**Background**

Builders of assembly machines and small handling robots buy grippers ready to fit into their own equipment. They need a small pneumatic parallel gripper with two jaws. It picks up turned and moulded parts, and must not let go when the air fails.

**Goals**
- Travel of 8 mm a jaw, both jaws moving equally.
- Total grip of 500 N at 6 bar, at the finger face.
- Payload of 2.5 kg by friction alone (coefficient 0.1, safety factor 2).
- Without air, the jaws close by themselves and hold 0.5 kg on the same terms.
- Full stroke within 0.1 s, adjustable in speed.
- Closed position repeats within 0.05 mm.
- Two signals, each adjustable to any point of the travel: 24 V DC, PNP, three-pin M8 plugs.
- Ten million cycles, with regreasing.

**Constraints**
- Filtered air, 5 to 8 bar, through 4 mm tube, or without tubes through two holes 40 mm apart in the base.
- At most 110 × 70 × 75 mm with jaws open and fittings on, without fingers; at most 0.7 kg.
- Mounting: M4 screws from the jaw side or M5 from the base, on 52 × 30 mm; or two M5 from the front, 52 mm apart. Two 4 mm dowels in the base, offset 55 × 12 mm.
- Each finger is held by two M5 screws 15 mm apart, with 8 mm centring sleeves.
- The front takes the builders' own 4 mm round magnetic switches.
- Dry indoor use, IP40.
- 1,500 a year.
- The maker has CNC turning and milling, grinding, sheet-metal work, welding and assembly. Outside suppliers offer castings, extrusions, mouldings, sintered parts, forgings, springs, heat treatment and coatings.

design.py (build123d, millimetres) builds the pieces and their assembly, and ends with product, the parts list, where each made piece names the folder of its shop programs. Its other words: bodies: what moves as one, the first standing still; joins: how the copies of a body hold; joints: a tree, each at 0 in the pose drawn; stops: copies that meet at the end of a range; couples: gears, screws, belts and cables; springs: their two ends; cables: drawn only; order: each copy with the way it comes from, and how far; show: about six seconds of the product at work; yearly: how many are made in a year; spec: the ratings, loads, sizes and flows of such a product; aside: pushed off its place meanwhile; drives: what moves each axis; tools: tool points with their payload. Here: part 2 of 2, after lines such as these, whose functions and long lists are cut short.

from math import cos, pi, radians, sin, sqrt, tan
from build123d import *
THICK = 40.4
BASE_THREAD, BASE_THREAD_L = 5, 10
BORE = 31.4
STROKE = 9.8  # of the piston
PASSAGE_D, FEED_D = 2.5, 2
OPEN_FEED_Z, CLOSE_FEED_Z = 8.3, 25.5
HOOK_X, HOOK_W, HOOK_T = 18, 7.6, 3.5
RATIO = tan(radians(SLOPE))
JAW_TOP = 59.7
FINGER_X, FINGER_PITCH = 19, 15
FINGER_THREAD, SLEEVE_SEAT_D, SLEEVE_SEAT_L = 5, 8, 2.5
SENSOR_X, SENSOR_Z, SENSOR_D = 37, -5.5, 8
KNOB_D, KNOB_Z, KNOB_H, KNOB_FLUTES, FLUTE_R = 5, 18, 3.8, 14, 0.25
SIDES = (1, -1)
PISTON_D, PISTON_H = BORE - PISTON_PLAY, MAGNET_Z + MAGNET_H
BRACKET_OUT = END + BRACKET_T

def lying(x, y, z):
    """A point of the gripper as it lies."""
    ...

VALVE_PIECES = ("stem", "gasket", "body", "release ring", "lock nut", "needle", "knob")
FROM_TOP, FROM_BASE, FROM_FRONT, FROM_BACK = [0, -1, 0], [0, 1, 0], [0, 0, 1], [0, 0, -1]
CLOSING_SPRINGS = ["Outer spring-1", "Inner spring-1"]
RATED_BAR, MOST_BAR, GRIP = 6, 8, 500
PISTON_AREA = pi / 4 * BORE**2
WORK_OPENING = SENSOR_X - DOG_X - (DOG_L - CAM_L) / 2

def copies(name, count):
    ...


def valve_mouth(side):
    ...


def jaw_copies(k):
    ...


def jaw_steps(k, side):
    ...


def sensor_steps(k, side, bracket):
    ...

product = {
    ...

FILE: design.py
    "order": [
        {"put": ["Housing-1"]},
        {"put": ["Ball plug-1"], "from": [1, 0, 0], "travel": 6},
        {"put": ["Ball plug-2"], "from": [-1, 0, 0], "travel": 6},
        {"put": copies("Back plug", 2), "from": FROM_BACK, "travel": 8},
        {"put": ["Rod seal-1"], "from": FROM_BASE, "travel": 34},
        *jaw_steps(1, 1),
        *jaw_steps(2, -1),
        {"put": ["Wedge-1"], "from": FROM_TOP, "travel": 50, "aside": {copy: [side * HOOK_X, 0, 0] for k, side in enumerate(SIDES, 1) for copy in jaw_copies(k)}},
        {"put": ["Wedge cover-1"], "from": FROM_TOP, "travel": 8},
        {"put": copies("Cover screw", 4), "from": FROM_TOP, "travel": 10},
        {"put": CLOSING_SPRINGS, "from": FROM_BASE, "travel": 40},
        {"group": "piston", "steps": [
            {"put": ["Piston-1"]},
            {"put": ["Piston seal-1"], "from": FROM_BASE, "travel": 14},
            {"put": ["Rod seal-2"], "from": FROM_TOP, "travel": 6},
            {"put": ["Magnet-1"], "from": FROM_TOP, "travel": 8}]},
        # The piston is set on the free springs and its screw draws it home; the wedge's head rests on the slot's floor meanwhile
        {"put": ["@piston"], "from": FROM_BASE, "travel": 22},
        {"put": ["Piston screw-1"], "from": FROM_BASE, "travel": 36},
        {"put": copies("Port seal", 2), "from": FROM_BASE, "travel": 6},
        {"group": "base", "steps": [
            {"put": ["Base cover-1"]},
            {"put": ["Cover seal-1"], "from": FROM_TOP, "travel": 6},
            {"put": copies("Base plug", 2), "from": FROM_BASE, "travel": 6}]},
        {"put": ["@base"], "from": FROM_BASE, "travel": 12},
        {"put": copies("Base screw", 4), "from": FROM_BASE, "travel": 15},
        {"put": ["Grease screw-1", "Type plate-1"], "from": FROM_FRONT, "travel": 10},
        *sensor_steps(1, 1, "Right bracket-1"),
        *sensor_steps(2, -1, "Left bracket-1"),
        *[{"put": [f"Valve {piece}-{k}" for piece in VALVE_PIECES], "from": FROM_FRONT, "travel": 12} for k in (1, 2)],
    ],
    "show": [
        {"move": {"piston": STROKE}, "seconds": 1.5}, {"move": {"piston": 0}, "seconds": 1.5},
        {"move": {"piston": STROKE}, "seconds": 1}, {"move": {"piston": WORK_OPENING / RATIO}, "seconds": 1}, {"move": {"piston": 0}, "seconds": 1},
    ],
    "spec": {
        "grams": 600,  # an estimate: 550 for the gripper, 50 for valves, sensors and brackets
        "size": [2 * BRACKET_OUT, JAW_TOP - SENSOR_Z, THICK + KNOB_Z + KNOB_H],
        "ip": 40,
        "mates": [["Housing-1", f"M{BASE_THREAD}"], *[[jaw, f"M{FINGER_THREAD}"] for jaw in copies("Jaw", 2)]],
        "work": [{"drive": "piston", "by": "fluid", "out": "right jaw", "travel": 8, "newtons": GRIP / 2, "rated": round(PISTON_AREA * RATED_BAR / 10)}],
        "loads": [
            {"in": "Housing-1", "bar": MOST_BAR},
            {"on": "Jaw-1", "newtons": GRIP / 2, "way": [1, 0, 0], "at": lying(FINGER_X, 0, JAW_TOP)},
            {"on": "Jaw-2", "newtons": GRIP / 2, "way": [-1, 0, 0], "at": lying(-FINGER_X, 0, JAW_TOP)},
        ],
        "flows": [
            {"of": "air", "bar": RATED_BAR, "in": valve_mouth(1), "out": lying(PISTON_D / 2 - 1.5, 0, CLOSE_FEED_Z), "bore": FEED_D},
            {"of": "air", "bar": RATED_BAR, "in": valve_mouth(-1), "out": lying(1 - BORE / 2, 0, OPEN_FEED_Z)},
        ],
    },
}
